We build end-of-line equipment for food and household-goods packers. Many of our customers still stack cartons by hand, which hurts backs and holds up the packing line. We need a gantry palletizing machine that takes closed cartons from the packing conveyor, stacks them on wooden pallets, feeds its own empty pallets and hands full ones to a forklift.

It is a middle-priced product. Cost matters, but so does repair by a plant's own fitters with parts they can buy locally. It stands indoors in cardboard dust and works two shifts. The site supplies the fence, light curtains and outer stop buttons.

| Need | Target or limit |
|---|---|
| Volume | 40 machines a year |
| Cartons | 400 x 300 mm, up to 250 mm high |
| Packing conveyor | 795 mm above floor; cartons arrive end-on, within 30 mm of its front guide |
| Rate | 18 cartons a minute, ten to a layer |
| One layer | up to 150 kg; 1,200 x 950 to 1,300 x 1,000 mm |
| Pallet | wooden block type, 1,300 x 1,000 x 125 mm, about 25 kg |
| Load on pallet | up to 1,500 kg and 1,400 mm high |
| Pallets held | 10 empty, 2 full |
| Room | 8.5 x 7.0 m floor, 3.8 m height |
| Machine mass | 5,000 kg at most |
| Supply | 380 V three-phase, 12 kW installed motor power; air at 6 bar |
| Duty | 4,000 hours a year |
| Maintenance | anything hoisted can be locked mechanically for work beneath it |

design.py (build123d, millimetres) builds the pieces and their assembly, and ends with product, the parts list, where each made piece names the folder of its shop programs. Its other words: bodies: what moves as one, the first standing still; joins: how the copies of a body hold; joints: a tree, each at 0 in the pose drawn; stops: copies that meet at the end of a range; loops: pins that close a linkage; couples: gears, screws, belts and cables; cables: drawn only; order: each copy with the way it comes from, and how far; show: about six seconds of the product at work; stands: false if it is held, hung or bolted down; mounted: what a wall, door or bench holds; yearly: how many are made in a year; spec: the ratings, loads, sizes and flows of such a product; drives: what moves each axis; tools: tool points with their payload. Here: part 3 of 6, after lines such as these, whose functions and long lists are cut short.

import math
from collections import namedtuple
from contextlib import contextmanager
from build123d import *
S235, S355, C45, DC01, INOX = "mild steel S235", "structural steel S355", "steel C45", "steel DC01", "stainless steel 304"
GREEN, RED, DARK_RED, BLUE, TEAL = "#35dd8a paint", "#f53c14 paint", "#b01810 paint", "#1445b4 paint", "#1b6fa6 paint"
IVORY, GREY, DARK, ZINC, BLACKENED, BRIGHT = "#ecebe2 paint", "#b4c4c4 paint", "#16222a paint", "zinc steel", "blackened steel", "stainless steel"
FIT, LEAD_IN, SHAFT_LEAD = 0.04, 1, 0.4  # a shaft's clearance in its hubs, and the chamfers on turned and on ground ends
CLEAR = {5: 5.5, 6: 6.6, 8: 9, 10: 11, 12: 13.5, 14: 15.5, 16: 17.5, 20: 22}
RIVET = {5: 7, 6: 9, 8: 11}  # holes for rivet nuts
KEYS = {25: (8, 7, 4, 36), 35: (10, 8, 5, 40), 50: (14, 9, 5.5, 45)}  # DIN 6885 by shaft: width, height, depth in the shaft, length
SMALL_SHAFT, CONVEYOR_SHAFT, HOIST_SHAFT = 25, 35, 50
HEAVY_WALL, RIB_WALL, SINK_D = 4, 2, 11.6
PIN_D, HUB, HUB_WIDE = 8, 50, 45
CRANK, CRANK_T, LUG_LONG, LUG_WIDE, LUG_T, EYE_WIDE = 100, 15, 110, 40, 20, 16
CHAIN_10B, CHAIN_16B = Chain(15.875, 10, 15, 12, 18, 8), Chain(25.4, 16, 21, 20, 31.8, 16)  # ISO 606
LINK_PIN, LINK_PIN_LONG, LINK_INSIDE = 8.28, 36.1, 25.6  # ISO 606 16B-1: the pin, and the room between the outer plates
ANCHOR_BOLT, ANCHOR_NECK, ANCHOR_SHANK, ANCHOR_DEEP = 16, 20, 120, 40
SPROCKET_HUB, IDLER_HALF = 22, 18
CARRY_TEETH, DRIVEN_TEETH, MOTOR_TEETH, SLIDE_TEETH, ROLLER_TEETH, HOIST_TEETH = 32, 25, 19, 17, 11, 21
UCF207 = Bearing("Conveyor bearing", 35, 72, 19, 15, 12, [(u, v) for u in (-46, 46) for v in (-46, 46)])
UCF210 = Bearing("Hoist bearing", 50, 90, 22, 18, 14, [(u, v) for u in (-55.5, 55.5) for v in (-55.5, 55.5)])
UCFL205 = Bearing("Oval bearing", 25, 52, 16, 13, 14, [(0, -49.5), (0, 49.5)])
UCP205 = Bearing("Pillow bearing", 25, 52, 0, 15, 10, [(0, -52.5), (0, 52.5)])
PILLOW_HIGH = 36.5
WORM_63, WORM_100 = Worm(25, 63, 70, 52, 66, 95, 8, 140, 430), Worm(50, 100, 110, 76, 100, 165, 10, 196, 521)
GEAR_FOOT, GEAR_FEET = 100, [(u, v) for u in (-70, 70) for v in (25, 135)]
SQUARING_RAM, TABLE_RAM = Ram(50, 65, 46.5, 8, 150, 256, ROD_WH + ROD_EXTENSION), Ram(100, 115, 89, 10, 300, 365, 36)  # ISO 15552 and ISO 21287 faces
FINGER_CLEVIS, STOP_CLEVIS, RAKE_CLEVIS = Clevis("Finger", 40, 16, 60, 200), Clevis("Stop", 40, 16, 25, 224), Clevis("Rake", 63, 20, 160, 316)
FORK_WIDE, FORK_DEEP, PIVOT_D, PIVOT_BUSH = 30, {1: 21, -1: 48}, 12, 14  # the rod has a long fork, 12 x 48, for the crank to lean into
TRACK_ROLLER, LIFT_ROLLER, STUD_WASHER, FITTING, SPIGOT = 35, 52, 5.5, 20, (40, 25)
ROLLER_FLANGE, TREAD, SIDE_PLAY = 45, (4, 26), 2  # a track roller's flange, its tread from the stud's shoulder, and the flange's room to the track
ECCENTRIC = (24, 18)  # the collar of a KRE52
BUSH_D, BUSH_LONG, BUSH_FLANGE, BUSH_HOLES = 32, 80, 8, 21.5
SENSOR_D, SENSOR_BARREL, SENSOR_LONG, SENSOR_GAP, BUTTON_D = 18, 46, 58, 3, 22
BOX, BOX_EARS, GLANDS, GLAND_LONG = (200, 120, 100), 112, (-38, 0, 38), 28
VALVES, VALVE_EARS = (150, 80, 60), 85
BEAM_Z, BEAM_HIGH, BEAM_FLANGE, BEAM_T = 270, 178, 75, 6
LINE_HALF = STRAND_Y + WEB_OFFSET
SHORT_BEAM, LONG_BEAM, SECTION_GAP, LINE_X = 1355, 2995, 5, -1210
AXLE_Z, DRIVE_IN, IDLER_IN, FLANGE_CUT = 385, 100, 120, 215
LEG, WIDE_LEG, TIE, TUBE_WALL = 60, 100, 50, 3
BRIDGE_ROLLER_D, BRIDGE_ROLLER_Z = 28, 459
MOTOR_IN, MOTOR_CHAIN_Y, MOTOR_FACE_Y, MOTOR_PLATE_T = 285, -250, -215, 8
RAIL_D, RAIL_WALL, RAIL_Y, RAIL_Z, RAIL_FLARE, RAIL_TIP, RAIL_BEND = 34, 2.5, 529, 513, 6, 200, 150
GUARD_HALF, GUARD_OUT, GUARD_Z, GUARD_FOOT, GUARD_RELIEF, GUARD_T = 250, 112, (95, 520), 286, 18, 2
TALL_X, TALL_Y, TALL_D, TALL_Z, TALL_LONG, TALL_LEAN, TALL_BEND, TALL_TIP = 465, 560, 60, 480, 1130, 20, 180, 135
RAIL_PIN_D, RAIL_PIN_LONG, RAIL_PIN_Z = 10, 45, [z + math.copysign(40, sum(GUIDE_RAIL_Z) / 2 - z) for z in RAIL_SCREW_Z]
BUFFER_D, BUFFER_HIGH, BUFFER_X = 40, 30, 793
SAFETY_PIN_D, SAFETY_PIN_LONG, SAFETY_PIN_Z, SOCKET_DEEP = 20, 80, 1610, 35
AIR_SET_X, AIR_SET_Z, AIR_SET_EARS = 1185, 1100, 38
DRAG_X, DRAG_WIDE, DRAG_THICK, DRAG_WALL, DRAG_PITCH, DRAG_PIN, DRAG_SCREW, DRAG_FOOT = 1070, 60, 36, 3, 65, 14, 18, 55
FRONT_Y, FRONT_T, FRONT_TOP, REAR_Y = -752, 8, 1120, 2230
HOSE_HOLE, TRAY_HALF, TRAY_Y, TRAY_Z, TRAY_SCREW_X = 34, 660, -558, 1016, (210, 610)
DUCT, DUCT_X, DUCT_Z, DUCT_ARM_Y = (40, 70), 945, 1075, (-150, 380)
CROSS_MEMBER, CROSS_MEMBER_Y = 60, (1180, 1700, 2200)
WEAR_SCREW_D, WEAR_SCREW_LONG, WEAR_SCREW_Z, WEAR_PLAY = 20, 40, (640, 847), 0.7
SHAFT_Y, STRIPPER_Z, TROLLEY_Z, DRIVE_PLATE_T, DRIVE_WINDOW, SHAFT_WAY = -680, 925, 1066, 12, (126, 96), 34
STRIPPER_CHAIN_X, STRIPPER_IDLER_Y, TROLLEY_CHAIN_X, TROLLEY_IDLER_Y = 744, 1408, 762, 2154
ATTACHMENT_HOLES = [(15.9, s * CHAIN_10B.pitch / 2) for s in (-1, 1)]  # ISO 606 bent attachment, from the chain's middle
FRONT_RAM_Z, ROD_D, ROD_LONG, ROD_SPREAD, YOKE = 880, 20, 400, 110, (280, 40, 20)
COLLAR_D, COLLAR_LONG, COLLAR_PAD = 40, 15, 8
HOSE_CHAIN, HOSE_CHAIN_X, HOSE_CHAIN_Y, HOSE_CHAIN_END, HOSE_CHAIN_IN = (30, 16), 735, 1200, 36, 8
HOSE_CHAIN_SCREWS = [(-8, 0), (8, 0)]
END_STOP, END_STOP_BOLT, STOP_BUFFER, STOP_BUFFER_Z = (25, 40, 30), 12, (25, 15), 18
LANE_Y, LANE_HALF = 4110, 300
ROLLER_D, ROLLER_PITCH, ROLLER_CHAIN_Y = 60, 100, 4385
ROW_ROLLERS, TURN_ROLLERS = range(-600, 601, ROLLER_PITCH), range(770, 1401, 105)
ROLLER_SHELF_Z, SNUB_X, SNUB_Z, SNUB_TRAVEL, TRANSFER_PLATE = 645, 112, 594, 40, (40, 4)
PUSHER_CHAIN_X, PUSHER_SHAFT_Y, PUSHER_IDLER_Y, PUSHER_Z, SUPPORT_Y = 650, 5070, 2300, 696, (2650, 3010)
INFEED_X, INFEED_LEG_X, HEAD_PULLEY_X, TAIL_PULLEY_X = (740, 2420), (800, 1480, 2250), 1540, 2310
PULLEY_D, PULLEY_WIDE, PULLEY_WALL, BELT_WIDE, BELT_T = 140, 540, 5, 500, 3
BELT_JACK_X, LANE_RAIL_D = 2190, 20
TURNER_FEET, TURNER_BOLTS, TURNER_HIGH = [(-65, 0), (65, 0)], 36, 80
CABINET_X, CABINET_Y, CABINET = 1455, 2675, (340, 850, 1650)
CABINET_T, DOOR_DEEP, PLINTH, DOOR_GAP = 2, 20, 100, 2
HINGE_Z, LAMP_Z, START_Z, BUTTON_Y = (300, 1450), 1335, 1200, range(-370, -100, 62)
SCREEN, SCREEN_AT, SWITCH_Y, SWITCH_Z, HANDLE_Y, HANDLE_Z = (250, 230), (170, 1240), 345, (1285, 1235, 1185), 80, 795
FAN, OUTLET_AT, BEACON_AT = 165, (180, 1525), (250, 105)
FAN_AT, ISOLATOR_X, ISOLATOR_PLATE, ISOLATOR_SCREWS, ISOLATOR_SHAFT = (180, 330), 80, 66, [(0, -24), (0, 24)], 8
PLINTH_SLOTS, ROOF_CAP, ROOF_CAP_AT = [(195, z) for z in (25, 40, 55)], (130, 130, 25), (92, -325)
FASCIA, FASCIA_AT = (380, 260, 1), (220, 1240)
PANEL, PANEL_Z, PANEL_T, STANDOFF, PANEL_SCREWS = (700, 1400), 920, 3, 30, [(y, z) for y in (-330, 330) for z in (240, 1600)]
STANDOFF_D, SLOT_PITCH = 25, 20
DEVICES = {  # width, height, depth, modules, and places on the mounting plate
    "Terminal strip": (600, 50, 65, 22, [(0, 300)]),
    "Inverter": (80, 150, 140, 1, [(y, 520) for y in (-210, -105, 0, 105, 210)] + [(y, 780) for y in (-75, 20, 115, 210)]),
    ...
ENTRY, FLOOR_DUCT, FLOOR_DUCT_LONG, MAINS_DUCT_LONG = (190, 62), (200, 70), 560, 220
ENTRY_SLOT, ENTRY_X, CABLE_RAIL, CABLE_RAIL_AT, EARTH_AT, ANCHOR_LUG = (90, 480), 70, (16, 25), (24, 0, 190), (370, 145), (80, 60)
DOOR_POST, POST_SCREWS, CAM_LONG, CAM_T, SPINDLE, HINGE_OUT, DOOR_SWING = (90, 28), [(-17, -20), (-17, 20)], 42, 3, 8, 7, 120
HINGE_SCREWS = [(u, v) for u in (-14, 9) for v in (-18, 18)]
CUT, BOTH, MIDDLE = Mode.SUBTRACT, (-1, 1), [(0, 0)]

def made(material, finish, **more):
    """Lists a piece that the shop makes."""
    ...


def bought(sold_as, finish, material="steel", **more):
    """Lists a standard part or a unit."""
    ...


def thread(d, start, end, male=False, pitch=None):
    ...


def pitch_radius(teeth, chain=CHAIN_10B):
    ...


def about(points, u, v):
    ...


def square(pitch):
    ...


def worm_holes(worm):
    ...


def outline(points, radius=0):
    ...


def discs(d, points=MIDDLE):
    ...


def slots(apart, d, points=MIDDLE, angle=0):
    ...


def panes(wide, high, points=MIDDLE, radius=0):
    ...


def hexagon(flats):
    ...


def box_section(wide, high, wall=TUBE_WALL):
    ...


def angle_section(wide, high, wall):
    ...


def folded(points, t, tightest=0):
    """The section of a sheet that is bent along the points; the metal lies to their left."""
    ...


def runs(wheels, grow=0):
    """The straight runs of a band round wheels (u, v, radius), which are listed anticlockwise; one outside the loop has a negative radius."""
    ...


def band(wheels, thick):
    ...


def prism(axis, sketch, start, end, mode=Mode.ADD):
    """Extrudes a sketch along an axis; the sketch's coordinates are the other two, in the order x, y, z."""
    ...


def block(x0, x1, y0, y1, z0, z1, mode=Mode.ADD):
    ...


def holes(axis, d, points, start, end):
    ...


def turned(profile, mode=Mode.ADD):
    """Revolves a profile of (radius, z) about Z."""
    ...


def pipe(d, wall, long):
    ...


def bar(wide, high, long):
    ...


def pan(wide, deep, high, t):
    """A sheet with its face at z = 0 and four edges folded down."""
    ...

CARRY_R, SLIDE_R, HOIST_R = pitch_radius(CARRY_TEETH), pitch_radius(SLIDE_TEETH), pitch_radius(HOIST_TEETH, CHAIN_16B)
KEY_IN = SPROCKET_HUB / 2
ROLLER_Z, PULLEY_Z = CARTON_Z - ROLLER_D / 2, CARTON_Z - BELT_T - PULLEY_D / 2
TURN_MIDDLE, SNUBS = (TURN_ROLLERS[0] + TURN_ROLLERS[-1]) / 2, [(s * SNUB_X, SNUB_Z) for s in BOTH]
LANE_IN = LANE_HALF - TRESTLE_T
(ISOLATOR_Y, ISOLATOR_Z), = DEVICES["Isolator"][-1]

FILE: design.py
# ======== Cabinet ========
@made(DC01, IVORY)
def make_cabinet_shell():
    deep, wide, high = CABINET
    with BuildPart() as part:
        prism("z", folded([(deep, wide / 2), (0, wide / 2), (0, -wide / 2), (deep, -wide / 2)], CABINET_T), 0, high)
        prism("x", panes(ENTRY[0], 2 * ENTRY[1], radius=5), 0, CABINET_T, CUT)
        for s, middle in zip(BOTH, (OUTLET_AT, FAN_AT)):
            prism("y", panes(FAN - 44, FAN - 44, [middle], 3), 0, s * wide / 2, CUT)
            holes("y", CLEAR[5], about(square(FAN - 22), *middle), 0, s * wide / 2)
        prism("y", slots(160, 8, PLINTH_SLOTS), -wide / 2, 0, CUT)  # they air the plinth, under the sealed floor
        holes("y", 2 * ISOLATOR_SHAFT + 2, [(ISOLATOR_X, ISOLATOR_Z)], 0, wide / 2)
        holes("y", CLEAR[5], about(ISOLATOR_SCREWS, ISOLATOR_X, ISOLATOR_Z), 0, wide / 2)
        holes("y", RIVET[5], [p for z in HINGE_Z for p in about(HINGE_SCREWS, deep, z)], -wide, wide)
    return part.part


@made(DC01, IVORY)
def make_cabinet_roof():
    deep, wide, _ = CABINET
    with BuildPart() as part:
        prism("z", panes(deep + DOOR_DEEP, wide, [((deep + DOOR_DEEP) / 2, 0)], 4), 0, CABINET_T)
        holes("z", BUTTON_D + 0.5, [BEACON_AT], 0, CABINET_T)
        holes("z", CLEAR[5], about(POST_SCREWS, deep, 0), 0, CABINET_T)
    return part.part


@made(DC01, IVORY)
def make_roof_cap():
    return pan(*ROOF_CAP, CABINET_T)


@made(DC01, IVORY)
def make_cabinet_floor():  # with the plinth's front folded down
    deep, wide, _ = CABINET
    with BuildPart() as part:
        prism("y", folded([(deep, 0), (deep, PLINTH), (2 * CABINET_T, PLINTH)], CABINET_T), CABINET_T - wide / 2, wide / 2 - CABINET_T)
        prism("z", panes(*ENTRY_SLOT, [(ENTRY_X, 0)], 20), PLINTH - CABINET_T, PLINTH, CUT)
        holes("z", RIVET[5], about(POST_SCREWS, deep, 0), PLINTH - CABINET_T, PLINTH)
        prism("x", panes(ENTRY[0], 2 * ENTRY[1], radius=5), deep - CABINET_T, deep, CUT)
    return part.part


DOOR_WIDE, DOOR_HIGH, DOOR_Z = CABINET[1] / 2 - DOOR_GAP / 2, CABINET[2] - PLINTH - 2 * DOOR_GAP, (CABINET[2] + PLINTH) / 2
DOOR_Y = (DOOR_WIDE + DOOR_GAP) / 2
LEFT_BUTTONS = [(y, z) for z in (LAMP_Z, START_Z) for y in BUTTON_Y] + [(-HANDLE_Y, HANDLE_Z)]
RIGHT_BUTTONS = [(SWITCH_Y, z) for z in SWITCH_Z] + [(HANDLE_Y, HANDLE_Z)]
SCREEN_SCREWS = [(a * (SCREEN[0] / 2 - 10), b * (SCREEN[1] / 2 - 10)) for a in BOTH for b in BOTH]


def door_pan(hinge_side):
    add(pan(DOOR_WIDE, DOOR_HIGH, DOOR_DEEP, CABINET_T))
    holes("x", RIVET[5], [(z + v - DOOR_Z, u - DOOR_DEEP) for z in HINGE_Z for u, v in HINGE_SCREWS if u > 0], 0, hinge_side * DOOR_WIDE)


@made(DC01, IVORY)
def make_left_door():
    with BuildPart() as part:
        door_pan(-1)
        holes("z", BUTTON_D + 0.5, about(LEFT_BUTTONS, DOOR_Y, -DOOR_Z), -CABINET_T, 0)  # IEC 60947-5-1 holes
    return part.part


@made(DC01, IVORY)
def make_right_door():
    screen = (SCREEN_AT[0] - DOOR_Y, SCREEN_AT[1] - DOOR_Z)
    with BuildPart() as part:
        door_pan(1)
        holes("z", BUTTON_D + 0.5, about(RIGHT_BUTTONS, -DOOR_Y, -DOOR_Z), -CABINET_T, 0)
        prism("z", panes(SCREEN[0] - 38, SCREEN[1] - 38, [screen], 1), -CABINET_T, 0, CUT)
        holes("z", CLEAR[5], about(SCREEN_SCREWS, *screen), -CABINET_T, 0)
    return part.part


@made(INOX, BRIGHT)
def make_operator_fascia():
    wide, high, t = FASCIA
    with BuildPart() as part:
        prism("z", panes(wide, high, [FASCIA_AT], 5), 0, t)
        prism("z", panes(SCREEN[0] + 2, SCREEN[1] + 2, [SCREEN_AT], 6), 0, t, CUT)
        holes("z", 36, RIGHT_BUTTONS[:-1], 0, t)
    return part.part


@made(DC01, IVORY)
def make_door_post():  # the locks' cams turn behind it
    long = CABINET[2] - PLINTH
    with BuildPart() as part:
        add(pan(DOOR_POST[0], long, DOOR_POST[1], CABINET_T))
        for s, d in zip(BOTH, (CLEAR[5], RIVET[5])):
            holes("y", d, [(v, u) for u, v in POST_SCREWS], 0, s * long)
    return part.part


@made(S235, IVORY)
def make_anchor_lug():
    with BuildPart() as part:
        prism("z", panes(*ANCHOR_LUG, radius=3), 0, BEAM_T)
        Hole(CLEAR[12] / 2)
    return part.part


@made(S235, IVORY)
def make_cable_rail():  # the field cables are tied to it under their terminals
    return bar(*CABLE_RAIL, CABINET[1] - 2 * CABINET_T)


def device_ears(wide, high):
    return [(s * (wide / 2 + 8), 0) for s in BOTH] if wide > high else [(0, s * (high / 2 + 8)) for s in BOTH]


DEVICE_SCREWS = [(y + u, z + v) for wide, high, _, _, places in DEVICES.values() for y, z in places for u, v in device_ears(wide, high)]


@made("galvanised steel DX51D", ZINC)
def make_mounting_plate():
    with BuildPart() as part:
        prism("x", panes(*PANEL, [(0, PANEL_Z)], 5), 0, PANEL_T)
        holes("x", CLEAR[8], PANEL_SCREWS, 0, PANEL_T)
        holes("x", RIVET[5], DEVICE_SCREWS, 0, PANEL_T)
    return part.part


@made(S235, IVORY)
def make_panel_standoff():
    with BuildPart() as part:
        prism("z", discs(STANDOFF_D), 0, STANDOFF)
        Hole(8 / 2)
    return part.part


def floor_duct(long):
    wide, high = FLOOR_DUCT
    foot = wide / 2 + 20
    with BuildPart() as part:
        prism("x", folded([(foot, GUARD_T), (wide / 2, GUARD_T), (wide / 2, high), (-wide / 2, high), (-wide / 2, GUARD_T), (-foot, GUARD_T)], GUARD_T), 0, long)
        holes("z", CLEAR[6], [(x, s * (foot - 8)) for x in (40, long - 40) for s in BOTH], 0, GUARD_T)  # for floor screws
    return part.part


@made(DC01, DARK_RED)
def make_floor_duct():
    return floor_duct(FLOOR_DUCT_LONG)


@made(DC01, DARK_RED)
def make_mains_duct():
    return floor_duct(MAINS_DUCT_LONG)


# ======== Standard parts ========
HEXAGONS = {6: (10, 4, 5.2), 8: (13, 5.3, 6.8), 10: (16, 6.4, 8.4), 12: (18, 7.5, 10.8), 14: (21, 8.8, 12.8), 16: (24, 10, 14.8)}  # flats, head, nut
SCREW_STANDARDS = {"Bolt": "ISO4017", "Cap screw": "ISO4762", "Button screw": "ISO7380", "Sunk screw": "ISO10642", "Set screw": "ISO4026"}


def make_screw(kind, d, long):
    with BuildPart() as part:
        prism("z", discs(d), -long, 0)
        if kind == "Bolt":
            prism("z", hexagon(HEXAGONS[d][0]), 0, HEXAGONS[d][1])
        elif kind == "Cap screw":
            prism("z", discs({5: 8.5, 6: 10, 8: 13, 10: 16}[d]), 0, d)
            prism("z", hexagon({5: 4, 6: 5, 8: 6, 10: 8}[d]), d / 2, d, CUT)
        elif kind == "Button screw":
            r, high = {5: (4.75, 2.75), 6: (5.25, 3.3), 8: (7, 4.4)}[d]
            turned([(0, 0), (r, 0), (0.85 * r, 0.55 * high), (0.5 * r, high), (0, high)])
            prism("z", hexagon({5: 3, 6: 4, 8: 5}[d]), high / 3, high, CUT)
        elif kind == "Sunk screw":
            turned([(0, 0), (1.12 * d, 0), (d / 2, -0.62 * d), (0, -0.62 * d)])
        if kind in ("Sunk screw", "Set screw"):
            prism("z", hexagon(d // 2 + d % 2), -2, 0, CUT)
    return part.part


def make_nut(d):
    with BuildPart() as part:
        prism("z", hexagon(HEXAGONS[d][0]), 0, HEXAGONS[d][2])
        Hole(d / 2)
    return part.part


def make_rivet_nut(d):
    with BuildPart() as part:
        prism("z", discs(RIVET[d] + 2 * FIT), -2 * d, 0)
        Hole(d / 2)
    return part.part


def make_key(d):
    wide, high, deep, long = KEYS[d]
    with BuildPart() as part:
        prism("x", slots(long - wide, wide, angle=90), d / 2 - deep, d / 2 - deep + high)
    return part.part


@bought("spring pin ISO 8752 8 x 50", BLACKENED, "spring steel")
def make_spring_pin():  # 8.5 across when free, drawn as fitted
    return pipe(PIN_D, 1.5, HUB)


@bought("spring pin ISO 8752 10 x 45", BLACKENED, "spring steel")
def make_rail_pin():  # shears at 35 kN, and a lift roller pushes its rail sideways with 6.3 kN; drawn as fitted
    return pipe(RAIL_PIN_D, 2, RAIL_PIN_LONG)


@bought("bronze hexagon screw M20 x 40, flat end", "brass", "bronze", threads=[thread(WEAR_SCREW_D, (0, 0, WEAR_SCREW_LONG), (0, 0, 0), male=True)])
def make_wear_screw():  # its end slides on the lift rail's face; it takes up 4 mm either way of what the welded frames stray
    with BuildPart() as part:
        turned([(0, 0), (WEAR_SCREW_D / 2 - LEAD_IN, 0), (WEAR_SCREW_D / 2, LEAD_IN), (WEAR_SCREW_D / 2, WEAR_SCREW_LONG), (0, WEAR_SCREW_LONG)])
        prism("z", hexagon(30), WEAR_SCREW_LONG, WEAR_SCREW_LONG + 12.5)
    return part.part


@bought("ISO4035 M20", ZINC)
def make_wear_screw_nut():
    with BuildPart() as part:
        prism("z", hexagon(30), 0, 10)
        Hole(WEAR_SCREW_D / 2)
    return part.part


def shoulder_screw(long):
    r = (PIVOT_D - FIT) / 2
    with BuildPart() as part:
        turned([(0, -16), (5, -16), (5, 0), (r, 0), (r, long), (9, long), (9, long + 9), (0, long + 9)])
        prism("z", hexagon(6), long + 4, long + 9, CUT)
    return part.part


@bought("shoulder screw ISO 7379 12 x 16, M10", BLACKENED, threads=[thread(10, (0, 0, 0), (0, 0, -16), male=True)])
def make_shoulder_screw():
    return shoulder_screw(EYE_WIDE)


@bought("shoulder screw ISO 7379 12 x 30, M10", BLACKENED, threads=[thread(10, (0, 0, 0), (0, 0, -16), male=True)])
def make_fork_pin():  # its shoulder lies in both cheeks of a fork
    return shoulder_screw(FORK_WIDE)


@bought("PTFE-lined plain bush 12 x 14 x 15", "steel")
def make_pivot_bush():
    with BuildPart() as part:
        Cylinder((PIVOT_BUSH + FIT) / 2, CRANK_T)
        Hole(PIVOT_D / 2 + FIT / 4)
    return part.part


@bought("ISO7089 M16", ZINC)
def make_idler_washer():
    with BuildPart() as part:
        prism("z", discs(30), 0, 3)
        Hole(17 / 2)
    return part.part


@bought("bolt-down levelling foot 110 mm, M16 x 160", "#1f5a40 paint", threads=[thread(16, (0, 0, 45), (0, 0, 200), male=True)])
def make_levelling_foot():
    with BuildPart() as part:
        turned([(0, 0), (55, 0), (55, 6), (40, 14), (16, 22), (12, 34), (8, 34), (8, 200), (0, 200)])
        prism("z", hexagon(24), 34, 45)
        holes("z", CLEAR[10], [(0, 42)], 0, 34)  # for a floor anchor
    return part.part


def tube_plug(d, wall):
    r = d / 2 - wall + FIT  # its ribs are drawn as squeezed
    with BuildPart() as part:
        turned([(0, 0), (r - 2, 0), (r - 2, -12), (r - 1, -12), (r, -10), (r, 0), (d / 2 - 0.5, 0), (d / 2 - 2, 3), (0, 3)])
    return part.part


@bought("ribbed tube plug 34", "#f53c14 plastic", "TPE")
def make_rail_plug():
    return tube_plug(RAIL_D, RAIL_WALL)


@bought("ribbed tube plug 60", "#35dd8a plastic", "TPE")
def make_guide_plug():
    return tube_plug(TALL_D, HEAVY_WALL)

@bought("ribbed tube plug 20", "black plastic", "TPE")
def make_lane_plug():
    return tube_plug(LANE_RAIL_D, RIB_WALL)


def box_plug(wide, high, wall=TUBE_WALL):  # its ribs are drawn as squeezed
    with BuildPart() as part:
        prism("z", box_section(wide - 2 * (wall - FIT), high - 2 * (wall - FIT), wall / 2), -12, 0)
        prism("z", panes(wide, high, radius=2 * wall), 0, 3)
    return part.part


@bought("ribbed tube plug 50 x 50", "black plastic", "TPE")
def make_tie_plug():
    return box_plug(TIE, TIE)


@bought("ribbed tube plug 60 x 60", "black plastic", "TPE")
def make_cross_member_plug():
    return box_plug(CROSS_MEMBER, CROSS_MEMBER, HEAVY_WALL)


@bought("ribbed tube plug 40 x 70", "black plastic", "TPE")
def make_top_rail_plug():
    return box_plug(*DUCT)


@bought("push-in grommet 34", "black rubber", "rubber")
def make_hose_grommet():
    r = HOSE_HOLE / 2 + FIT
    with BuildPart() as part:
        turned([(r - 2, -FRONT_T - 2), (r, -FRONT_T - 2), (r, 0), (r + 3, 0), (r + 3, 2), (r - 2, 2)])
    return part.part


@bought("snap-in membrane cable entry plate IP54, 90 x 480", "black rubber", "rubber")
def make_entry_membrane():  # each cable pierces it and is gripped all round
    with BuildPart() as part:
        for grow, low in ((FIT, -5), (4, 0)):
            prism("z", panes(ENTRY_SLOT[0] + 2 * grow, ENTRY_SLOT[1] + 2 * grow, [(ENTRY_X, 0)], 20 + grow), low, 2)
        for d, point in ENTRIES:
            holes("z", d, [point], -5, 2)
    return part.part


@bought("rubber buffer 40 x 30, M8 stud", "black rubber", "rubber", threads=[thread(8, (0, 0, 0), (0, 0, -15), male=True)])
def make_buffer():
    with BuildPart() as part:
        turned([(0, -15), (4, -15), (4, 0), (BUFFER_D / 2, 0), (BUFFER_D / 2 - 2, BUFFER_HIGH), (0, BUFFER_HIGH)])
    return part.part


@bought("rubber buffer 25 x 15, M6 stud", "black rubber", "rubber", threads=[thread(6, (0, 0, 0), (0, 0, -10), male=True)])
def make_stop_buffer():
    d, long = STOP_BUFFER
    with BuildPart() as part:
        turned([(0, -10), (3, -10), (3, 0), (d / 2, 0), (d / 2 - 1, long), (0, long)])
    return part.part


@bought("ring-headed safety screw M20 x 80, grade 8.8", "brass", threads=[thread(SAFETY_PIN_D, (0, 0, SAFETY_PIN_LONG), (0, 0, 0), male=True)])
def make_safety_pin():  # drawn backed out; for work under the platform, two are screwed into the lock ladders and two into the counterweights
    r, long = SAFETY_PIN_D / 2, SAFETY_PIN_LONG
    with BuildPart() as part:
        turned([(0, 0), (r - LEAD_IN, 0), (r, LEAD_IN), (r, long), (14, long), (14, long + 4), (5, long + 8), (0, long + 8)])
        with Locations(Location((0, 0, long + 24), (90, 0, 0))):
            Torus(18, 5)
    return part.part


# ======== Bearings and rollers ========
def bearing_seat(bearing):
    Hole(bearing.seat / 2 - 4)
    prism("z", discs(bearing.seat), bearing.centre - 8.1, bearing.centre + 8.1, CUT)


def square_housing(bearing):
    side = 2 * bearing.holes[-1][0] + 26
    with BuildPart() as part:
        prism("z", panes(side, side, radius=12), 0, bearing.base)
        turned([(0, 0), (bearing.seat / 2 + 14, 0), (bearing.seat / 2 + 9, bearing.centre + 13), (0, bearing.centre + 13)])
        holes("z", bearing.bolt + 2, bearing.holes, 0, bearing.base)
        bearing_seat(bearing)
    return part.part


def insert(bearing):
    r, z = bearing.bore / 2, bearing.centre
    with BuildPart() as part:
        turned([(r, z - 14), (r + 6, z - 14), (r + 6, z - 8), (bearing.seat / 2 - 0.03, z - 8), (bearing.seat / 2 - 0.03, z + 8), (r + 6, z + 8), (r + 6, z + 25), (r, z + 25)])
        holes("x", 6, [(0, z + 19)], 0, r + 7)
    return part.part


def insert_thread(bearing):
    return [thread(6, (bearing.bore / 2, 0, bearing.centre + 19), (bearing.bore / 2 + 6, 0, bearing.centre + 19))]


@bought("flange ball bearing unit UCF207", TEAL, "cast iron")
def make_conveyor_bearing():
    return square_housing(UCF207)


@bought("flange ball bearing unit UCF207", "steel", threads=insert_thread(UCF207))
def make_conveyor_bearing_insert():
    return insert(UCF207)


@bought("flange ball bearing unit UCF210", TEAL, "cast iron")
def make_hoist_bearing():
    return square_housing(UCF210)


@bought("flange ball bearing unit UCF210", "steel", threads=insert_thread(UCF210))
def make_hoist_bearing_insert():
    return insert(UCF210)


@bought("flange ball bearing unit UCFL205", TEAL, "cast iron")
def make_oval_bearing():
    with BuildPart() as part:
        prism("z", outline([(36, 0), (13, 65), (-13, 65), (-36, 0), (-13, -65), (13, -65)], 12), 0, UCFL205.base)
        turned([(0, 0), (33, 0), (31, UCFL205.centre + 12), (0, UCFL205.centre + 12)])
        holes("z", UCFL205.bolt + 2, UCFL205.holes, 0, UCFL205.base)
        bearing_seat(UCFL205)
    return part.part


@bought("flange ball bearing unit UCFL205", "steel", threads=insert_thread(UCFL205))
def make_oval_bearing_insert():
    return insert(UCFL205)


@bought("pillow block ball bearing unit UCP205", "#2a7f8c paint", "cast iron")
def make_pillow_bearing():
    with BuildPart() as part:
        prism("x", panes(136, 38, radius=6), -PILLOW_HIGH, UCP205.base - PILLOW_HIGH)
        Cylinder(34, 24)
        prism("z", outline([(-PILLOW_HIGH, -42), (0, -33), (0, 33), (-PILLOW_HIGH, 42)]), -12, 12)
        holes("x", 12, [(v, 0) for _, v in UCP205.holes], -PILLOW_HIGH, 0)
        bearing_seat(UCP205)
    return part.part


@bought("pillow block ball bearing unit UCP205", "steel", threads=insert_thread(UCP205))
def make_pillow_bearing_insert():
    return insert(UCP205)


def stud_nut(d, flats, washer_bore):
    with BuildPart() as part:
        prism("z", discs(flats + 6), 0, STUD_WASHER)
        prism("z", hexagon(flats), STUD_WASHER, STUD_WASHER + d)
        holes("z", washer_bore, MIDDLE, 0, STUD_WASHER)
        Hole(d / 2)
    return part.part


@bought("flanged cam follower 35 x 22, flange 45, needle bearing, stud M16 x 1.5", "steel", threads=[thread(16, (0, 0, -15.5), (0, 0, -32.5), True, 1.5)])
def make_track_roller():  # its flange runs along the track's edge and guides the carriage sideways
    r, rim = TRACK_ROLLER / 2, ROLLER_FLANGE / 2
    with BuildPart() as part:
        turned([(0, -32.5), (8, -32.5), (8, 0), (13, 0), (13, 1), (rim, 1), (rim, TREAD[0]), (r, TREAD[0]), (r, TREAD[1]), (0, TREAD[1])])
        prism("z", hexagon(8), TREAD[1] - 5, TREAD[1], CUT)
    return part.part


@bought("self-locking nut M16 x 1.5 with thick washer", ZINC, threads=[thread(16, (0, 0, STUD_WASHER), (0, 0, STUD_WASHER + 16), pitch=1.5)])
def make_track_roller_nut():
    return stud_nut(16, 24, 16)


@bought("eccentric cam follower KRE52, needle bearing, stud M20 x 1.5", "steel", threads=[thread(20, (0, 0, -19.5), (0, 0, -40.5), True, 1.5)])
def make_lift_roller():  # its collar stands 1 mm off centre, and is drawn centred
    r, collar, long = LIFT_ROLLER / 2, ECCENTRIC[0] / 2, ECCENTRIC[1]
    with BuildPart() as part:
        turned([(0, -40.5), (10, -40.5), (10, -long), (collar, -long), (collar, 0), (18, 0), (18, 2), (r, 2), (r, 26), (0, 26)])
        prism("z", hexagon(8), 21, 26, CUT)
    return part.part


@bought("self-locking nut M20 x 1.5 with thick washer", ZINC, threads=[thread(20, (0, 0, STUD_WASHER), (0, 0, STUD_WASHER + 20), pitch=1.5)])
def make_lift_roller_nut():
    return stud_nut(20, 30, ECCENTRIC[0] + 1)


@bought("flanged plain linear bushing 20 x 32 x 80, long type, with oil-free bronze liners", "steel")
def make_linear_bushing():  # its length takes the tilting moment of the plate or table
    with BuildPart() as part:
        prism("z", slots(24, BUSH_D + 2, angle=90), 0, BUSH_FLANGE)
        prism("z", discs(BUSH_D), BUSH_FLANGE - BUSH_LONG, 0)
        Hole(ROD_D / 2)
        holes("z", CLEAR[5], [(0, s * BUSH_HOLES) for s in BOTH], 0, BUSH_FLANGE)
    return part.part


def slit_collar():
    Cylinder(COLLAR_D / 2, COLLAR_LONG)
    Hole((ROD_D - FIT) / 2)
    block(0, COLLAR_D / 2, -1, 1, -COLLAR_LONG / 2, COLLAR_LONG / 2, CUT)


@bought("clamp collar 20 mm, slit, with its screw", ZINC)
def make_rod_collar():
    with BuildPart() as part:
        slit_collar()
    return part.part


@bought("clamp collar 20 mm, slit, with its screw and a damping washer", ZINC)
def make_stop_collar():  # meets the linear bushing; it is clamped where the plate stands at the layer's edge, and drawn set for the smallest layer
    with BuildPart() as part:
        slit_collar()
        prism("z", discs(BUSH_D), COLLAR_LONG / 2, COLLAR_LONG / 2 + COLLAR_PAD)
        holes("z", ROD_D + 1, MIDDLE, COLLAR_LONG / 2, COLLAR_LONG / 2 + COLLAR_PAD)
    return part.part


def roller(d, half):
    """A tube with a ball bearing in each end."""
    turned([(7, -half), (d / 2 - 1, -half), (d / 2, 1 - half), (d / 2, half - 1), (d / 2 - 1, half), (7, half), (7, half - 14), (d / 2 - 2, half - 14), (d / 2 - 2, 14 - half), (7, 14 - half)])


def roller_axle(half, ends):
    with BuildPart() as part:
        prism("z", discs(13.9), -half, half)
        for z in (ends[0] + 14.2, ends[1] - 17.2):
            prism("z", discs(20), z, z + 3)
        for s in BOTH:
            holes("z", 8, MIDDLE, s * half, s * (half - 20))
    return part.part


def axle_threads(half):
    return [thread(8, (0, 0, s * half), (0, 0, s * (half - 20))) for s in BOTH]


@bought("conveyor roller 28 x 1030 with ball bearings", "chrome")
def make_bridge_roller():
    with BuildPart() as part:
        roller(BRIDGE_ROLLER_D, LINE_HALF - 15)
    return part.part


@bought("conveyor roller 28 x 1030 with ball bearings", ZINC, threads=axle_threads(LINE_HALF))
def make_bridge_roller_axle():
    return roller_axle(LINE_HALF, (15 - LINE_HALF, LINE_HALF - 15))


LIVE_HALF = LANE_IN - 4


@bought("sprocketed conveyor roller 60 x 590 with ball bearings, 10B, 11 teeth", ZINC)
def make_live_roller():
    z, seat = ROLLER_CHAIN_Y - LANE_Y, pitch_radius(ROLLER_TEETH) - CHAIN_10B.plate / 2 - 0.05
    r, half = ROLLER_D / 2, LIVE_HALF
    with BuildPart() as part:
        turned([(7, -half), (r, -half), (r, z - 14), (seat, z - 14), (seat, half), (7, half), (7, half - 14), (12, half - 14), (12, z - 18), (r - 2, z - 18), (r - 2, 14 - half), (7, 14 - half)])
        prism("z", teeth(ROLLER_TEETH, CHAIN_10B), z - CHAIN_10B.tooth / 2, z + CHAIN_10B.tooth / 2)
    return part.part


@bought("sprocketed conveyor roller 60 x 590 with ball bearings, 10B, 11 teeth", ZINC, threads=axle_threads(LANE_IN))
def make_live_roller_axle():
    return roller_axle(LANE_IN, (-LIVE_HALF, LIVE_HALF))


# ======== Sprockets, chains and belt ========
def teeth(count, chain):
    r = pitch_radius(count, chain)
    with BuildSketch() as sketch:
        Circle(r + 0.3 * chain.pitch)
        with PolarLocations(r + 0.12 * chain.pitch, count, 180 + 180 / count):
            Circle(0.44 * chain.pitch, mode=CUT)
        Circle(r - chain.plate / 2 - 3, mode=CUT)
    return sketch.sketch


def chain_wheel(count, chain):
    prism("z", teeth(count, chain), -chain.tooth / 2, chain.tooth / 2)
    gap = 0.05 if count == CARRY_TEETH else 2  # a carrying strand's side plates lie on the shoulders
    Cylinder(pitch_radius(count, chain) - chain.plate / 2 - gap, chain.outer)


def sprocket(count, chain, bore):
    wide, high, deep, _ = KEYS[bore]
    end = chain.outer / 2 + SPROCKET_HUB
    with BuildPart() as part:
        chain_wheel(count, chain)
        prism("z", discs(bore + 28), 0, end)
        Hole(bore / 2)
        block(0, bore / 2 - deep + high + 0.3, -wide / 2, wide / 2, -end, end, CUT)
        holes("y", 8, [(0, end - KEY_IN)], 0, bore / 2 + 15)
    return part.part


def hub_thread(chain, bore):
    return [thread(8, (0, bore / 2, chain.outer / 2 + KEY_IN), (0, bore / 2 + 14, chain.outer / 2 + KEY_IN))]


@bought("sprocket 10B-1, 32 hardened teeth, bore 35 with keyway", BLACKENED, threads=hub_thread(CHAIN_10B, CONVEYOR_SHAFT))
def make_carry_sprocket():
    return sprocket(CARRY_TEETH, CHAIN_10B, CONVEYOR_SHAFT)


@bought("sprocket 10B-1, 25 hardened teeth, bore 35 with keyway", BLACKENED, threads=hub_thread(CHAIN_10B, CONVEYOR_SHAFT))
def make_driven_sprocket():
    return sprocket(DRIVEN_TEETH, CHAIN_10B, CONVEYOR_SHAFT)


@bought("sprocket 10B-1, 19 hardened teeth, bore 25 with keyway", BLACKENED, threads=hub_thread(CHAIN_10B, SMALL_SHAFT))
def make_motor_sprocket():
    return sprocket(MOTOR_TEETH, CHAIN_10B, SMALL_SHAFT)


@bought("sprocket 10B-1, 17 hardened teeth, bore 25 with keyway", BLACKENED, threads=hub_thread(CHAIN_10B, SMALL_SHAFT))
def make_slide_sprocket():
    return sprocket(SLIDE_TEETH, CHAIN_10B, SMALL_SHAFT)


@bought("sprocket 16B-1, 21 hardened teeth, bore 50 with keyway", BLACKENED, threads=hub_thread(CHAIN_16B, HOIST_SHAFT))
def make_hoist_sprocket():
    return sprocket(HOIST_TEETH, CHAIN_16B, HOIST_SHAFT)


def idler(count, chain):
    with BuildPart() as part:
        chain_wheel(count, chain)
        Hole(16)
        Cylinder(20, 12.2, mode=CUT)
    return part.part


def idler_ring():
    with BuildPart() as part:
        Cylinder(13, 2 * IDLER_HALF)
        Cylinder(19.97, 12)
        Hole(8.1)
    return part.part


@bought("idler sprocket 10B-1, 32 teeth, with ball bearing", BLACKENED)
def make_carry_idler():
    return idler(CARRY_TEETH, CHAIN_10B)


@bought("idler sprocket 10B-1, 32 teeth, with ball bearing", "steel")
def make_carry_idler_ring():
    return idler_ring()


@bought("idler sprocket 10B-1, 17 teeth, with ball bearing", BLACKENED)
def make_slide_idler():
    return idler(SLIDE_TEETH, CHAIN_10B)


@bought("idler sprocket 10B-1, 17 teeth, with ball bearing", "steel")
def make_slide_idler_ring():
    return idler_ring()


def roller_chain(wheels, chain=CHAIN_10B, bare=()):
    """Two rows of straight side plates, with the inner links between them wherever the chain is clear of a sprocket."""
    links, straight = [], runs(wheels)
    for k, (a, b) in enumerate(straight):
        count, way = int((b - a).length / chain.pitch), (b - a).normalized()
        links += [Plane(a + way * n * chain.pitch, way).location for n in range(4, count - 3, 2) if k not in bare]
    with BuildPart() as part:
        for s in BOTH:
            prism("z", band(wheels, chain.plate), s * chain.inner / 2, s * chain.outer / 2)
            prism("z", discs(chain.roller, [a for a, _ in straight]), s * (chain.tooth / 2 + 0.03), s * chain.inner / 2)  # the link in mesh guides the chain on the teeth
        with Locations(*links):
            Box(chain.pitch, chain.roller, chain.inner + 2)
    return part.part


def slide_chain(apart):
    """A loop along X; the driving sprocket is at the origin and pulls the -Y run."""
    return roller_chain([(0, 0, SLIDE_R), (apart, 0, SLIDE_R)])


LONG_END = LINE_X + LONG_BEAM
MAG_BEAM_X = LINE_X - SECTION_GAP - SHORT_BEAM
MOTOR_Z = BEAM_Z - MOTOR_PLATE_T - GEAR_FOOT
ROLLER_MOTOR_Z = ROLLER_SHELF_Z - GEAR_FOOT


@bought("roller chain 10B-1, straight plates, 176 links", "#3a4a40 paint")
def make_short_chain():
    return roller_chain([(0, 0, CARRY_R), (DRIVE_IN + IDLER_IN - SHORT_BEAM, 0, CARRY_R)], bare=[1])


@bought("roller chain 10B-1, straight plates, 382 links", "#3a4a40 paint")
def make_middle_chain():
    return roller_chain([(0, 0, CARRY_R), (DRIVE_IN + IDLER_IN - LONG_BEAM, 0, CARRY_R)], bare=[1])


@bought("roller chain 10B-1, straight plates, 554 links", "#3a4a40 paint")
def make_long_chain():
    return roller_chain([(0, 0, CARRY_R), (DRIVE_IN + IDLER_IN + MAG_BEAM_X - LONG_END, 0, CARRY_R)], bare=[1])


@bought("roller chain 10B-1, 58 links", BLACKENED)
def make_motor_chain():
    return roller_chain([(0, 0, pitch_radius(DRIVEN_TEETH)), (DRIVE_IN - MOTOR_IN, MOTOR_Z - AXLE_Z, pitch_radius(MOTOR_TEETH))])


@bought("connecting link of a roller chain 16B-1, 91 links, 60 kN", BLACKENED)
def make_hoist_chain_end():
    pitch, half = CHAIN_16B.pitch, LINK_INSIDE / 2
    with BuildPart() as part:
        prism("x", discs(LINK_PIN, [(0, 0), (0, pitch)]), -LINK_PIN_LONG / 2, LINK_PIN_LONG / 2)
        prism("x", discs(CHAIN_16B.roller, [(0, pitch)]), -half, half)
        for s in BOTH:
            prism("x", slots(pitch, CHAIN_16B.plate, [(0, pitch / 2)], 90), s * half, s * CHAIN_16B.outer / 2)
    return part.part


@bought("chain anchor for 16B-1, M16 x 120, grade 8.8", ZINC, threads=[thread(ANCHOR_BOLT, (0, 0, -ANCHOR_NECK), (0, 0, -ANCHOR_NECK - ANCHOR_SHANK), male=True)])
def make_chain_anchor():
    half, r = LINK_INSIDE / 2 - 0.1, 12
    with BuildPart() as part:
        prism("x", discs(2 * r), -half, half)
        block(-half, half, -r, r, -ANCHOR_NECK, 0)
        prism("z", discs(ANCHOR_BOLT), -ANCHOR_NECK - ANCHOR_SHANK, -ANCHOR_NECK)
        holes("x", LINK_PIN + 0.1, MIDDLE, -half, half)
    return part.part


@bought("roller chain 10B-1, 280 links", BLACKENED)
def make_stripper_chain():
    return slide_chain(STRIPPER_IDLER_Y - SHAFT_Y)


@bought("roller chain 10B-1, 374 links", BLACKENED)
def make_trolley_chain():
    return slide_chain(TROLLEY_IDLER_Y - SHAFT_Y)


@bought("roller chain 10B-1, 366 links", BLACKENED)
def make_pusher_chain():
    return slide_chain(PUSHER_SHAFT_Y - PUSHER_IDLER_Y)


@bought("connecting link 10B-1 with a bent two-hole attachment", BLACKENED)
def make_attachment_link():
    with BuildPart() as part:
        prism("y", Pos(CHAIN_10B.outer / 2 + 2 * FIT, 0) * angle_section(14, CHAIN_10B.plate, 2), -15, 15)
        holes("z", CLEAR[5], ATTACHMENT_HOLES, 0, 2)
    return part.part


def tangential_chain(rollers):
    """Two snub idlers wrap it 144 degrees round the motor's sprocket, and are raised in their slots to tension it."""
    half, r = (rollers[-1] - rollers[0]) / 2, pitch_radius(ROLLER_TEETH)
    left, right = ((x, z - ROLLER_Z, -SLIDE_R) for x, z in SNUBS)
    return roller_chain([(half, 0, r), (-half, 0, r), left, (0, ROLLER_MOTOR_Z - ROLLER_Z, pitch_radius(MOTOR_TEETH)), right], bare=[0])


@bought("roller chain 10B-1, 174 links", BLACKENED)
def make_row_chain():
    return tangential_chain(ROW_ROLLERS)


@bought("roller chain 10B-1, 104 links", BLACKENED)
def make_turn_chain():
    return tangential_chain(TURN_ROLLERS)


@bought("conveyor belt, nitrile rubber on polyester fabric, 500 wide, laced", "#9fc2bb plastic", "rubber NBR")
def make_infeed_belt():
    r = (PULLEY_D + BELT_T) / 2
    with BuildPart() as part:
        prism("z", band([(0, 0, r), (TAIL_PULLEY_X - HEAD_PULLEY_X, 0, r)], BELT_T), -BELT_WIDE / 2, BELT_WIDE / 2)
    return part.part


CABLE_CHAIN = "cable chain, polyamide, 60 x 36, pitch 65, R125, with end brackets"


def link_cheeks(pinned, z, toward):
    """A link's side plates at the joint at z: the inner ones carry the pins, the outer ones the holes."""
    half, r = DRAG_WIDE / 2, DRAG_THICK / 2
    inner, outer = (half - 2 * DRAG_WALL, half - DRAG_WALL - 0.2) if pinned else (half - DRAG_WALL, half)
    for s in BOTH:
        prism("x", discs(DRAG_THICK, [(0, z)]), s * inner, s * outer)
        block(s * inner, s * outer, -r, r, z, z + toward * (r + 1))
        if pinned:
            prism("x", discs(DRAG_PIN, [(0, z)]), s * outer, s * half)
    holes("x", DRAG_PIN / 2 if pinned else DRAG_PIN + 0.2, [(0, z)], -half, half)


def link_frame(start, end):
    inside = DRAG_WIDE - 4 * DRAG_WALL
    prism("z", panes(DRAG_WIDE, DRAG_THICK), start, end)
    prism("z", panes(inside, DRAG_THICK - 2 * DRAG_WALL), start, end, CUT)


@bought(CABLE_CHAIN, "black plastic", "PA6")
def make_cable_chain_link():
    with BuildPart() as part:
        link_frame(DRAG_THICK / 2 + 1, DRAG_PITCH - DRAG_THICK / 2 - 1)
        link_cheeks(False, 0, 1)
        link_cheeks(True, DRAG_PITCH, -1)
    return part.part


def cable_chain_end(pinned):
    """Its joint is the origin; the foot hangs below, on the +Y side."""
    r = DRAG_THICK / 2
    with BuildPart() as part:
        link_frame(-r - 1, -2 * r)
        link_cheeks(pinned, 0, -1)
        block(-DRAG_WIDE / 2, DRAG_WIDE / 2, r - DRAG_WALL, r, -DRAG_FOOT - 15, -2 * r)
        holes("y", CLEAR[6], [(s * DRAG_SCREW, -DRAG_FOOT) for s in BOTH], 0, r)
    return part.part


@bought(CABLE_CHAIN, "black plastic", "PA6")
def make_cable_chain_fixed_end():
    return cable_chain_end(True)


@bought(CABLE_CHAIN, "black plastic", "PA6")
def make_cable_chain_moving_end():
    return cable_chain_end(False)


@bought("end bracket of a cable chain, polyamide, 30 x 16, R26, 850 long", "black plastic", "PA6")
def make_hose_chain_end():
    wide, high = HOSE_CHAIN
    with BuildPart() as part:
        block(-wide / 2, wide / 2, -6, HOSE_CHAIN_END, 0, 2)
        prism("y", Pos(0, high / 2) * box_section(wide, high, 1.5), HOSE_CHAIN_IN, HOSE_CHAIN_END)
        holes("z", CLEAR[5], HOSE_CHAIN_SCREWS, 0, 2)
    return part.part


# ======== Motors ========
def finned(d, u, v):
    with BuildSketch() as sketch:
        with Locations((u, v)):
            Circle(d / 2 - 9)
            with PolarLocations(d / 2 - 8, 24):
                Rectangle(12, 4)
    return sketch.sketch


def motor_body(axis, d, u, v, start, end):
    """Flange, finned stator and the cowl over brake and fan."""
    way = math.copysign(1, end - start)
    cowl = start + 0.62 * (end - start)
    prism(axis, discs(d, [(u, v)]), start, start + 14 * way)
    prism(axis, finned(d, u, v), start + 14 * way, cowl)
    prism(axis, discs(d, [(u, v)]), cowl, end - 12 * way)
    prism(axis, discs(d - 16, [(u, v)]), end - 12 * way, end)


def worm_motor(worm, box_on_side):
    """The output is Z, the motor lies toward +X, and the worm passes on the -Y side."""
    half, neck = worm.half, worm.half + 26
    with BuildPart() as part:
        prism("z", panes(2 * half, half + worm.offset + 42, [(0, (half - worm.offset - 42) / 2)], 14), -worm.wide, worm.wide)
        Cylinder(worm.circle / 2 + 11, 2 * worm.face)
        prism("x", discs(76, [(-worm.offset, 0)]), -half - 2, neck)
        motor_body("x", worm.motor_d, -worm.offset, 0, neck, worm.reach)
        if box_on_side:
            prism("z", panes(110, 110, [(neck + 95, -worm.offset)], 12), 0, worm.motor_d / 2 + 60)
        else:
            prism("y", panes(90, 80, [(neck + 90, 0)], 10), -worm.offset, worm.motor_d / 2 + 38 - worm.offset)
        Hole(worm.bore / 2 + 10)
        Cylinder(worm.offset - 14, 30.4, mode=CUT)
        for s in BOTH:
            holes("z", worm.screw, worm_holes(worm), s * worm.face, s * (worm.face - 20))
    return part.part


def worm_threads(worm):
    return [thread(worm.screw, (u, v, s * worm.face), (u, v, s * (worm.face - 20))) for s in BOTH for u, v in worm_holes(worm)]


def worm_wheel(worm):
    wide, high, deep, _ = KEYS[worm.bore]
    with BuildPart() as part:
        Cylinder(worm.bore / 2 + 9.95, 2 * worm.face - 2)
        Cylinder(worm.offset - 15, 30)
        Hole(worm.bore / 2)
        block(0, worm.bore / 2 - deep + high + 0.3, -wide / 2, wide / 2, -worm.face, worm.face, CUT)
    return part.part


HOIST_MOTOR = "worm gear motor size 100, 30:1, 3 kW 380 V, with spring brake and encoder"
WORM_MOTOR = "worm gear motor size 63, 15:1, 0.75 kW 380 V, with spring brake and encoder"
BELT_MOTOR = "worm gear motor size 63, 25:1, 0.75 kW 380 V, with spring brake"
CONVEYOR_MOTOR = "helical gear motor, foot mounted, 45:1, 0.75 kW 380 V"
ROLLER_MOTOR = "helical gear motor, foot mounted, 18:1, 0.75 kW 380 V"


@bought(HOIST_MOTOR, "#0f3a9a paint", grams=66000, threads=worm_threads(WORM_100))
def make_hoist_motor():
    return worm_motor(WORM_100, True)


@bought(HOIST_MOTOR, BLACKENED, grams=8000)
def make_hoist_motor_output():
    return worm_wheel(WORM_100)


@bought(WORM_MOTOR, "#1458d0 paint", grams=18500, threads=worm_threads(WORM_63))
def make_worm_motor():
    return worm_motor(WORM_63, False)


@bought(WORM_MOTOR, "steel", grams=1800)
def make_worm_motor_output():
    return worm_wheel(WORM_63)


@bought(BELT_MOTOR, "#1458d0 paint", grams=18000, threads=worm_threads(WORM_63))
def make_belt_motor():
    return worm_motor(WORM_63, False)


@bought(BELT_MOTOR, "steel", grams=1800)
def make_belt_motor_output():
    return worm_wheel(WORM_63)


def helical_motor():
    """The shaft points to -Z from the face at z = 0, and the feet lie toward +Y."""
    with BuildPart() as part:
        turned([(0, 0), (45, 0), (72, 18), (76, 150), (0, 150)])
        block(-88, 88, GEAR_FOOT - 18, GEAR_FOOT, 8, 152)
        block(-45, 45, 0, GEAR_FOOT - 18, 20, 140)
        motor_body("z", 156, 0, 0, 150, 410)
        prism("x", panes(80, 90, [(0, 240)], 10), 0, 118)
        turned([(0, 0), (15, 0), (15, 20), (40, 20), (40, 50), (0, 50)], CUT)
        holes("y", 10, GEAR_FEET, GEAR_FOOT - 18, GEAR_FOOT)
    return part.part


def helical_output():
    with BuildPart() as part:
        turned([(0, -46), (11.5, -46), (12.49, -45), (12.49, -4), (14.95, -4), (14.95, 20.2), (39, 20.2), (39, 49.8), (0, 49.8)])
        with Locations((0, 0, MOTOR_CHAIN_Y - MOTOR_FACE_Y + KEY_IN)):
            add(make_key(SMALL_SHAFT))
    return part.part


FOOT_THREADS = [thread(10, (u, GEAR_FOOT, v), (u, GEAR_FOOT - 18, v)) for u, v in GEAR_FEET]


@bought(CONVEYOR_MOTOR, "#3d5c1c paint", grams=22000, threads=FOOT_THREADS)
def make_conveyor_motor():
    return helical_motor()


@bought(CONVEYOR_MOTOR, "steel", grams=1500)
def make_conveyor_motor_output():
    return helical_output()


@bought(ROLLER_MOTOR, "#3d5c1c paint", grams=20000, threads=FOOT_THREADS)
def make_roller_motor():
    return helical_motor()


@bought(ROLLER_MOTOR, "steel", grams=1500)
def make_roller_motor_output():
    return helical_output()


# ======== Air ========
def ram_cap(ram):
    return (ram.long - ram.stroke - 20) / 2


def ram_ports(ram):
    return -ram_cap(ram) / 2, ram_cap(ram) / 2 - ram.long


def ram_barrel(ram):
    """Its face is z = 0, and the rod comes out toward +Z."""
    cap = ram_cap(ram)
    with BuildPart() as part:
        prism("z", panes(ram.side - 5, ram.side - 5, radius=12), -ram.long, 0)
        for z in ram_ports(ram):
            prism("z", panes(ram.side, ram.side, radius=5), z - cap / 2, z + cap / 2)
            prism("y", discs(16, [(0, z)]), 0, ram.side / 2 + FITTING)  # flow control fitting
        prism("z", discs(ram.bore), cap - ram.long, -cap, CUT)
        if ram == SQUARING_RAM:
            prism("z", discs(SPIGOT[0]), 0, SPIGOT[1])
        holes("z", ROD_D + 0.06, MIDDLE, -cap, SPIGOT[1])
        holes("z", ram.screw, square(ram.pitch), -18, 0)
    return part.part


def ram_rod(ram):
    back = ram_cap(ram) - ram.long
    with BuildPart() as part:
        turned([(0, back), (ram.bore / 2 - 0.05, back), (ram.bore / 2 - 0.05, back + 20), (ROD_D / 2, back + 20), (ROD_D / 2, ram.reach), (8, ram.reach), (8, ram.reach + YOKE[2] - 1), (0, ram.reach + YOKE[2] - 1)])
        prism("z", hexagon(24), ram.reach - 8, ram.reach)  # lock nut
    return part.part


def ram_threads(ram):
    return [thread(ram.screw, (u, v, 0), (u, v, -18)) for u, v in square(ram.pitch)]


def rod_thread(ram):
    return [thread(16, (0, 0, ram.reach), (0, 0, ram.reach + YOKE[2] - 1), True, 1.5)]


SQUARING_CYLINDER = "air cylinder ISO 15552, 50 x 150, rod extended by 45, cushioned, with reed switches"


@bought(SQUARING_CYLINDER, "aluminium", "aluminium", threads=ram_threads(SQUARING_RAM))
def make_squaring_cylinder():
    return ram_barrel(SQUARING_RAM)


@bought(SQUARING_CYLINDER, "chrome", threads=rod_thread(SQUARING_RAM))
def make_squaring_cylinder_rod():
    return ram_rod(SQUARING_RAM)


@bought("compact air cylinder ISO 21287, 100 x 300, with pilot check valves and three reed switches", "aluminium", "aluminium", threads=ram_threads(TABLE_RAM))
def make_table_cylinder():
    return ram_barrel(TABLE_RAM)


@bought("compact air cylinder ISO 21287, 100 x 300, with pilot check valves and three reed switches", "chrome", threads=rod_thread(TABLE_RAM))
def make_table_cylinder_rod():
    return ram_rod(TABLE_RAM)


def eye(toward):
    Cylinder(14, EYE_WIDE - 0.2)
    block(0, toward * 30, -9, 9, 0.1 - EYE_WIDE / 2, EYE_WIDE / 2 - 0.1)
    Hole(6.02)


def fork(toward):
    half, gap = FORK_WIDE / 2, CRANK_T / 2 + 0.2
    Cylinder(14, FORK_WIDE)
    block(0, toward * (FORK_DEEP[toward] + 9), -12, 12, -half, half)
    block(-toward * 14, toward * FORK_DEEP[toward], -14, 14, -gap, gap, CUT)
    Hole(PIVOT_D / 2)


def clevis_ports(cylinder):
    return 39, cylinder.stroke + 87


def clevis_barrel(cylinder, joint_end=eye):
    """Swings about Z at its rear eye; the rod comes out toward +X."""
    end = cylinder.stroke + 98
    with BuildPart() as part:
        joint_end(1)
        prism("x", discs(cylinder.bore + 6), 28, end)
        prism("y", discs(14, [(x, 0) for x in clevis_ports(cylinder)]), 0, cylinder.bore / 2 + FITTING)  # flow control fittings
        holes("x", cylinder.bore, MIDDLE, 50, cylinder.stroke + 75)
        holes("x", cylinder.rod + 0.06, MIDDLE, 50, end)
    return part.part


def clevis_rod(cylinder, joint_end=eye):
    with BuildPart() as part:
        prism("x", discs(cylinder.rod), 60 - cylinder.shut, -28)
        prism("x", discs(cylinder.bore - 0.1), 50 - cylinder.shut, 75 - cylinder.shut)
        joint_end(-1)
    return part.part


@bought("round air cylinder 40 x 60 with eyes and reed switches", "aluminium", "aluminium")
def make_finger_cylinder():
    return clevis_barrel(FINGER_CLEVIS)


@bought("round air cylinder 40 x 60 with eyes and reed switches", "chrome")
def make_finger_cylinder_rod():
    return clevis_rod(FINGER_CLEVIS)


@bought("round air cylinder 40 x 25 with eyes, a long rod and reed switches", "aluminium", "aluminium")
def make_stop_cylinder():
    return clevis_barrel(STOP_CLEVIS)


@bought("round air cylinder 40 x 25 with eyes, a long rod and reed switches", "chrome")
def make_stop_cylinder_rod():
    return clevis_rod(STOP_CLEVIS)


@bought("round air cylinder 63 x 160 with a fork at each end and reed switches", "aluminium", "aluminium")
def make_rake_cylinder():
    return clevis_barrel(RAKE_CLEVIS, fork)


@bought("round air cylinder 63 x 160 with a fork at each end and reed switches", "chrome")
def make_rake_cylinder_rod():
    return clevis_rod(RAKE_CLEVIS, fork)


TURNER = "pneumatic rotary table actuator, size 200, 24 N m at 6 bar, with 24 V valve and reed switches"


@bought(TURNER, "aluminium", "aluminium", threads=[thread(8, (u, v, 0), (u, v, 18)) for u, v in TURNER_FEET])
def make_turner_actuator():
    with BuildPart() as part:
        prism("z", panes(190, 100, radius=6), 0, TURNER_HIGH - 16)
        turned([(0, 15), (30, 15), (30, 45), (20, 45), (20, TURNER_HIGH), (0, TURNER_HIGH)], CUT)
        holes("z", 8, TURNER_FEET, 0, 18)
    return part.part


@bought(TURNER, "steel", threads=[thread(6, (u, v, TURNER_HIGH), (u, v, TURNER_HIGH - 12)) for u, v in square(TURNER_BOLTS)])
def make_turner_actuator_table():
    with BuildPart() as part:
        turned([(0, 15.1), (29, 15.1), (29, 44.9), (19.97, 44.9), (19.97, TURNER_HIGH - 15), (38, TURNER_HIGH - 15), (38, TURNER_HIGH), (0, TURNER_HIGH)])
        holes("z", 6, square(TURNER_BOLTS), TURNER_HIGH - 12, TURNER_HIGH)
    return part.part


def ears(apart):
    prism("z", slots(2 * apart, 20), 0, 4)
    holes("z", CLEAR[6], [(s * apart, 0) for s in BOTH], 0, 4)


@bought("air service unit G1/2: shut-off valve, 24 V dump valve, filter-regulator, lubricator", "#d5dcdc paint", "aluminium", grams=1900)
def make_air_set():
    with BuildPart() as part:
        ears(AIR_SET_EARS)
        block(-27, 27, -28, 28, 0, 150)
        prism("y", discs(46, [(0, 45), (0, 110)]), -150, 0)
        prism("y", discs(36, [(0, 45), (0, 110)]), 0, 85)
        prism("z", discs(44), 150, 172)
    return part.part


@bought("valve island, five 5/3 solenoid valves 24 V 1 W, with sensor inputs", "#20282c plastic", "aluminium", grams=1200)
def make_valve_island():
    wide, high, deep = VALVES
    with BuildPart() as part:
        ears(VALVE_EARS)
        prism("z", panes(wide, high, radius=3), 0, deep / 2)
        prism("z", panes(22, high - 6, [(28 * k, 0) for k in range(-2, 3)]), deep / 2, deep)
    return part.part


# ======== Electrics ========
@bought("junction box IP65 200 x 120 x 100 with terminals and cable glands", "#c3cfcf plastic", "PC", grams=900)
def make_junction_box():
    wide, high, deep = BOX
    with BuildPart() as part:
        ears(BOX_EARS)
        prism("z", panes(wide - 3, high - 3, radius=6), 0, deep - 20)
        prism("z", panes(wide, high, radius=7), deep - 20, deep)
        prism("x", discs(24, [(v, deep / 2) for v in GLANDS]), 0, wide / 2 + GLAND_LONG)
    return part.part


def barrel_sensor():
    """Looks toward -Z from its face at z = 0."""
    with BuildPart() as part:
        prism("z", discs(SENSOR_D), 0, SENSOR_BARREL)
        prism("z", discs(12), SENSOR_BARREL, SENSOR_LONG)  # M12 plug
    return part.part


SENSOR_THREAD = [thread(SENSOR_D, (0, 0, SENSOR_BARREL), (0, 0, 0), True, 1)]


@bought("inductive proximity switch M18 x 1, 8 mm range, 24 V, with M12 plug", "nickel", "brass", grams=70, threads=SENSOR_THREAD)
def make_proximity_switch():
    return barrel_sensor()


@bought("photo eye M18 x 1, 24 V, with M12 plug", "black plastic", "PBT", grams=40, threads=SENSOR_THREAD)
def make_photo_eye():
    return barrel_sensor()


@bought("lock nut M18 x 1", "nickel", "brass", threads=[thread(SENSOR_D, (0, 0, 0), (0, 0, 4), pitch=1)])
def make_sensor_nut():
    with BuildPart() as part:
        prism("z", hexagon(24), 0, 4)
        Hole(SENSOR_D / 2)
    return part.part


def panel_stem(behind):
    """The M22 stem of a door fitting, and its contact block."""
    prism("z", discs(BUTTON_D), -16, 0)
    prism("z", panes(14, 14), -behind, -16)


STEM = [thread(BUTTON_D, (0, 0, 0), (0, 0, -16), True, 1.5)]


@bought("pilot lamp 22 mm, LED 24 V", "#c0142c plastic", "PC", threads=STEM)
def make_pilot_lamp():
    with BuildPart() as part:
        turned([(0, 0), (17, 0), (17, 10), (12, 20), (0, 22)])
        panel_stem(45)
    return part.part


@bought("push button 22 mm, 24 V", "#12301f plastic", "PA6", threads=STEM)
def make_push_button():
    with BuildPart() as part:
        turned([(0, 0), (17, 0), (17, 14), (13, 14), (13, 20), (0, 20)])
        panel_stem(45)
    return part.part


@bought("emergency stop button 22 mm, two break contacts", "#c0142c plastic", "PA6", threads=STEM)
def make_stop_button():
    with BuildPart() as part:
        turned([(0, 0), (15, 0), (15, 14), (10, 14), (10, 24), (20, 24), (20, 34), (12, 40), (0, 41)])
        panel_stem(50)
    return part.part


LOCK = "cabinet handle with quarter-turn cam, locked by key"
CAM_Z = -DOOR_DEEP - DOOR_POST[1] - 0.3


@bought(LOCK, "#5d7266 paint", "zinc", threads=STEM)
def make_door_lock():
    with BuildPart() as part:
        prism("z", slots(115, 28, angle=90), 0, 6)
        prism("z", discs(BUTTON_D), -16, 0)
        Hole(6.05)
    return part.part


@bought(LOCK, "#5d7266 paint", "zinc", threads=[thread(5, (0, 0, CAM_Z - CAM_T), (0, 0, CAM_Z + 9))])
def make_door_handle():
    with BuildPart() as part:
        prism("z", slots(100, 16, angle=90), 6.1, 16)
        turned([(0, CAM_Z), (8, CAM_Z), (8, -16.1), (6, -16.1), (6, 7), (0, 7)])
        prism("z", panes(SPINDLE, SPINDLE), CAM_Z - CAM_T, CAM_Z)
        holes("z", 5, MIDDLE, CAM_Z - CAM_T, CAM_Z + 9)
    return part.part


@bought("cam for a quarter-turn lock, 8 mm square", ZINC)
def make_lock_cam():
    with BuildPart() as part:
        prism("z", slots(CAM_LONG, 20, [(CAM_LONG / 2, 0)]), CAM_Z - CAM_T, CAM_Z)
        prism("z", panes(SPINDLE + 0.05, SPINDLE + 0.05), CAM_Z - CAM_T, CAM_Z, CUT)
    return part.part


@bought("warning beacon 70 mm, LED 24 V", "#c0142c plastic", "PC", grams=250, threads=STEM)
def make_beacon():
    with BuildPart() as part:
        turned([(0, 0), (30, 0), (30, 12), (16, 20), (16, 48), (30, 54), (30, 112), (20, 126), (0, 128)])
        panel_stem(22)
    return part.part

@bought("panel nut M22 x 1.5", "black plastic", "PA6", threads=[thread(BUTTON_D, (0, 0, 0), (0, 0, 8), pitch=1.5)])
def make_panel_nut():
    with BuildPart() as part:
        prism("z", hexagon(29), 0, 8)
        Hole(BUTTON_D / 2)
    return part.part
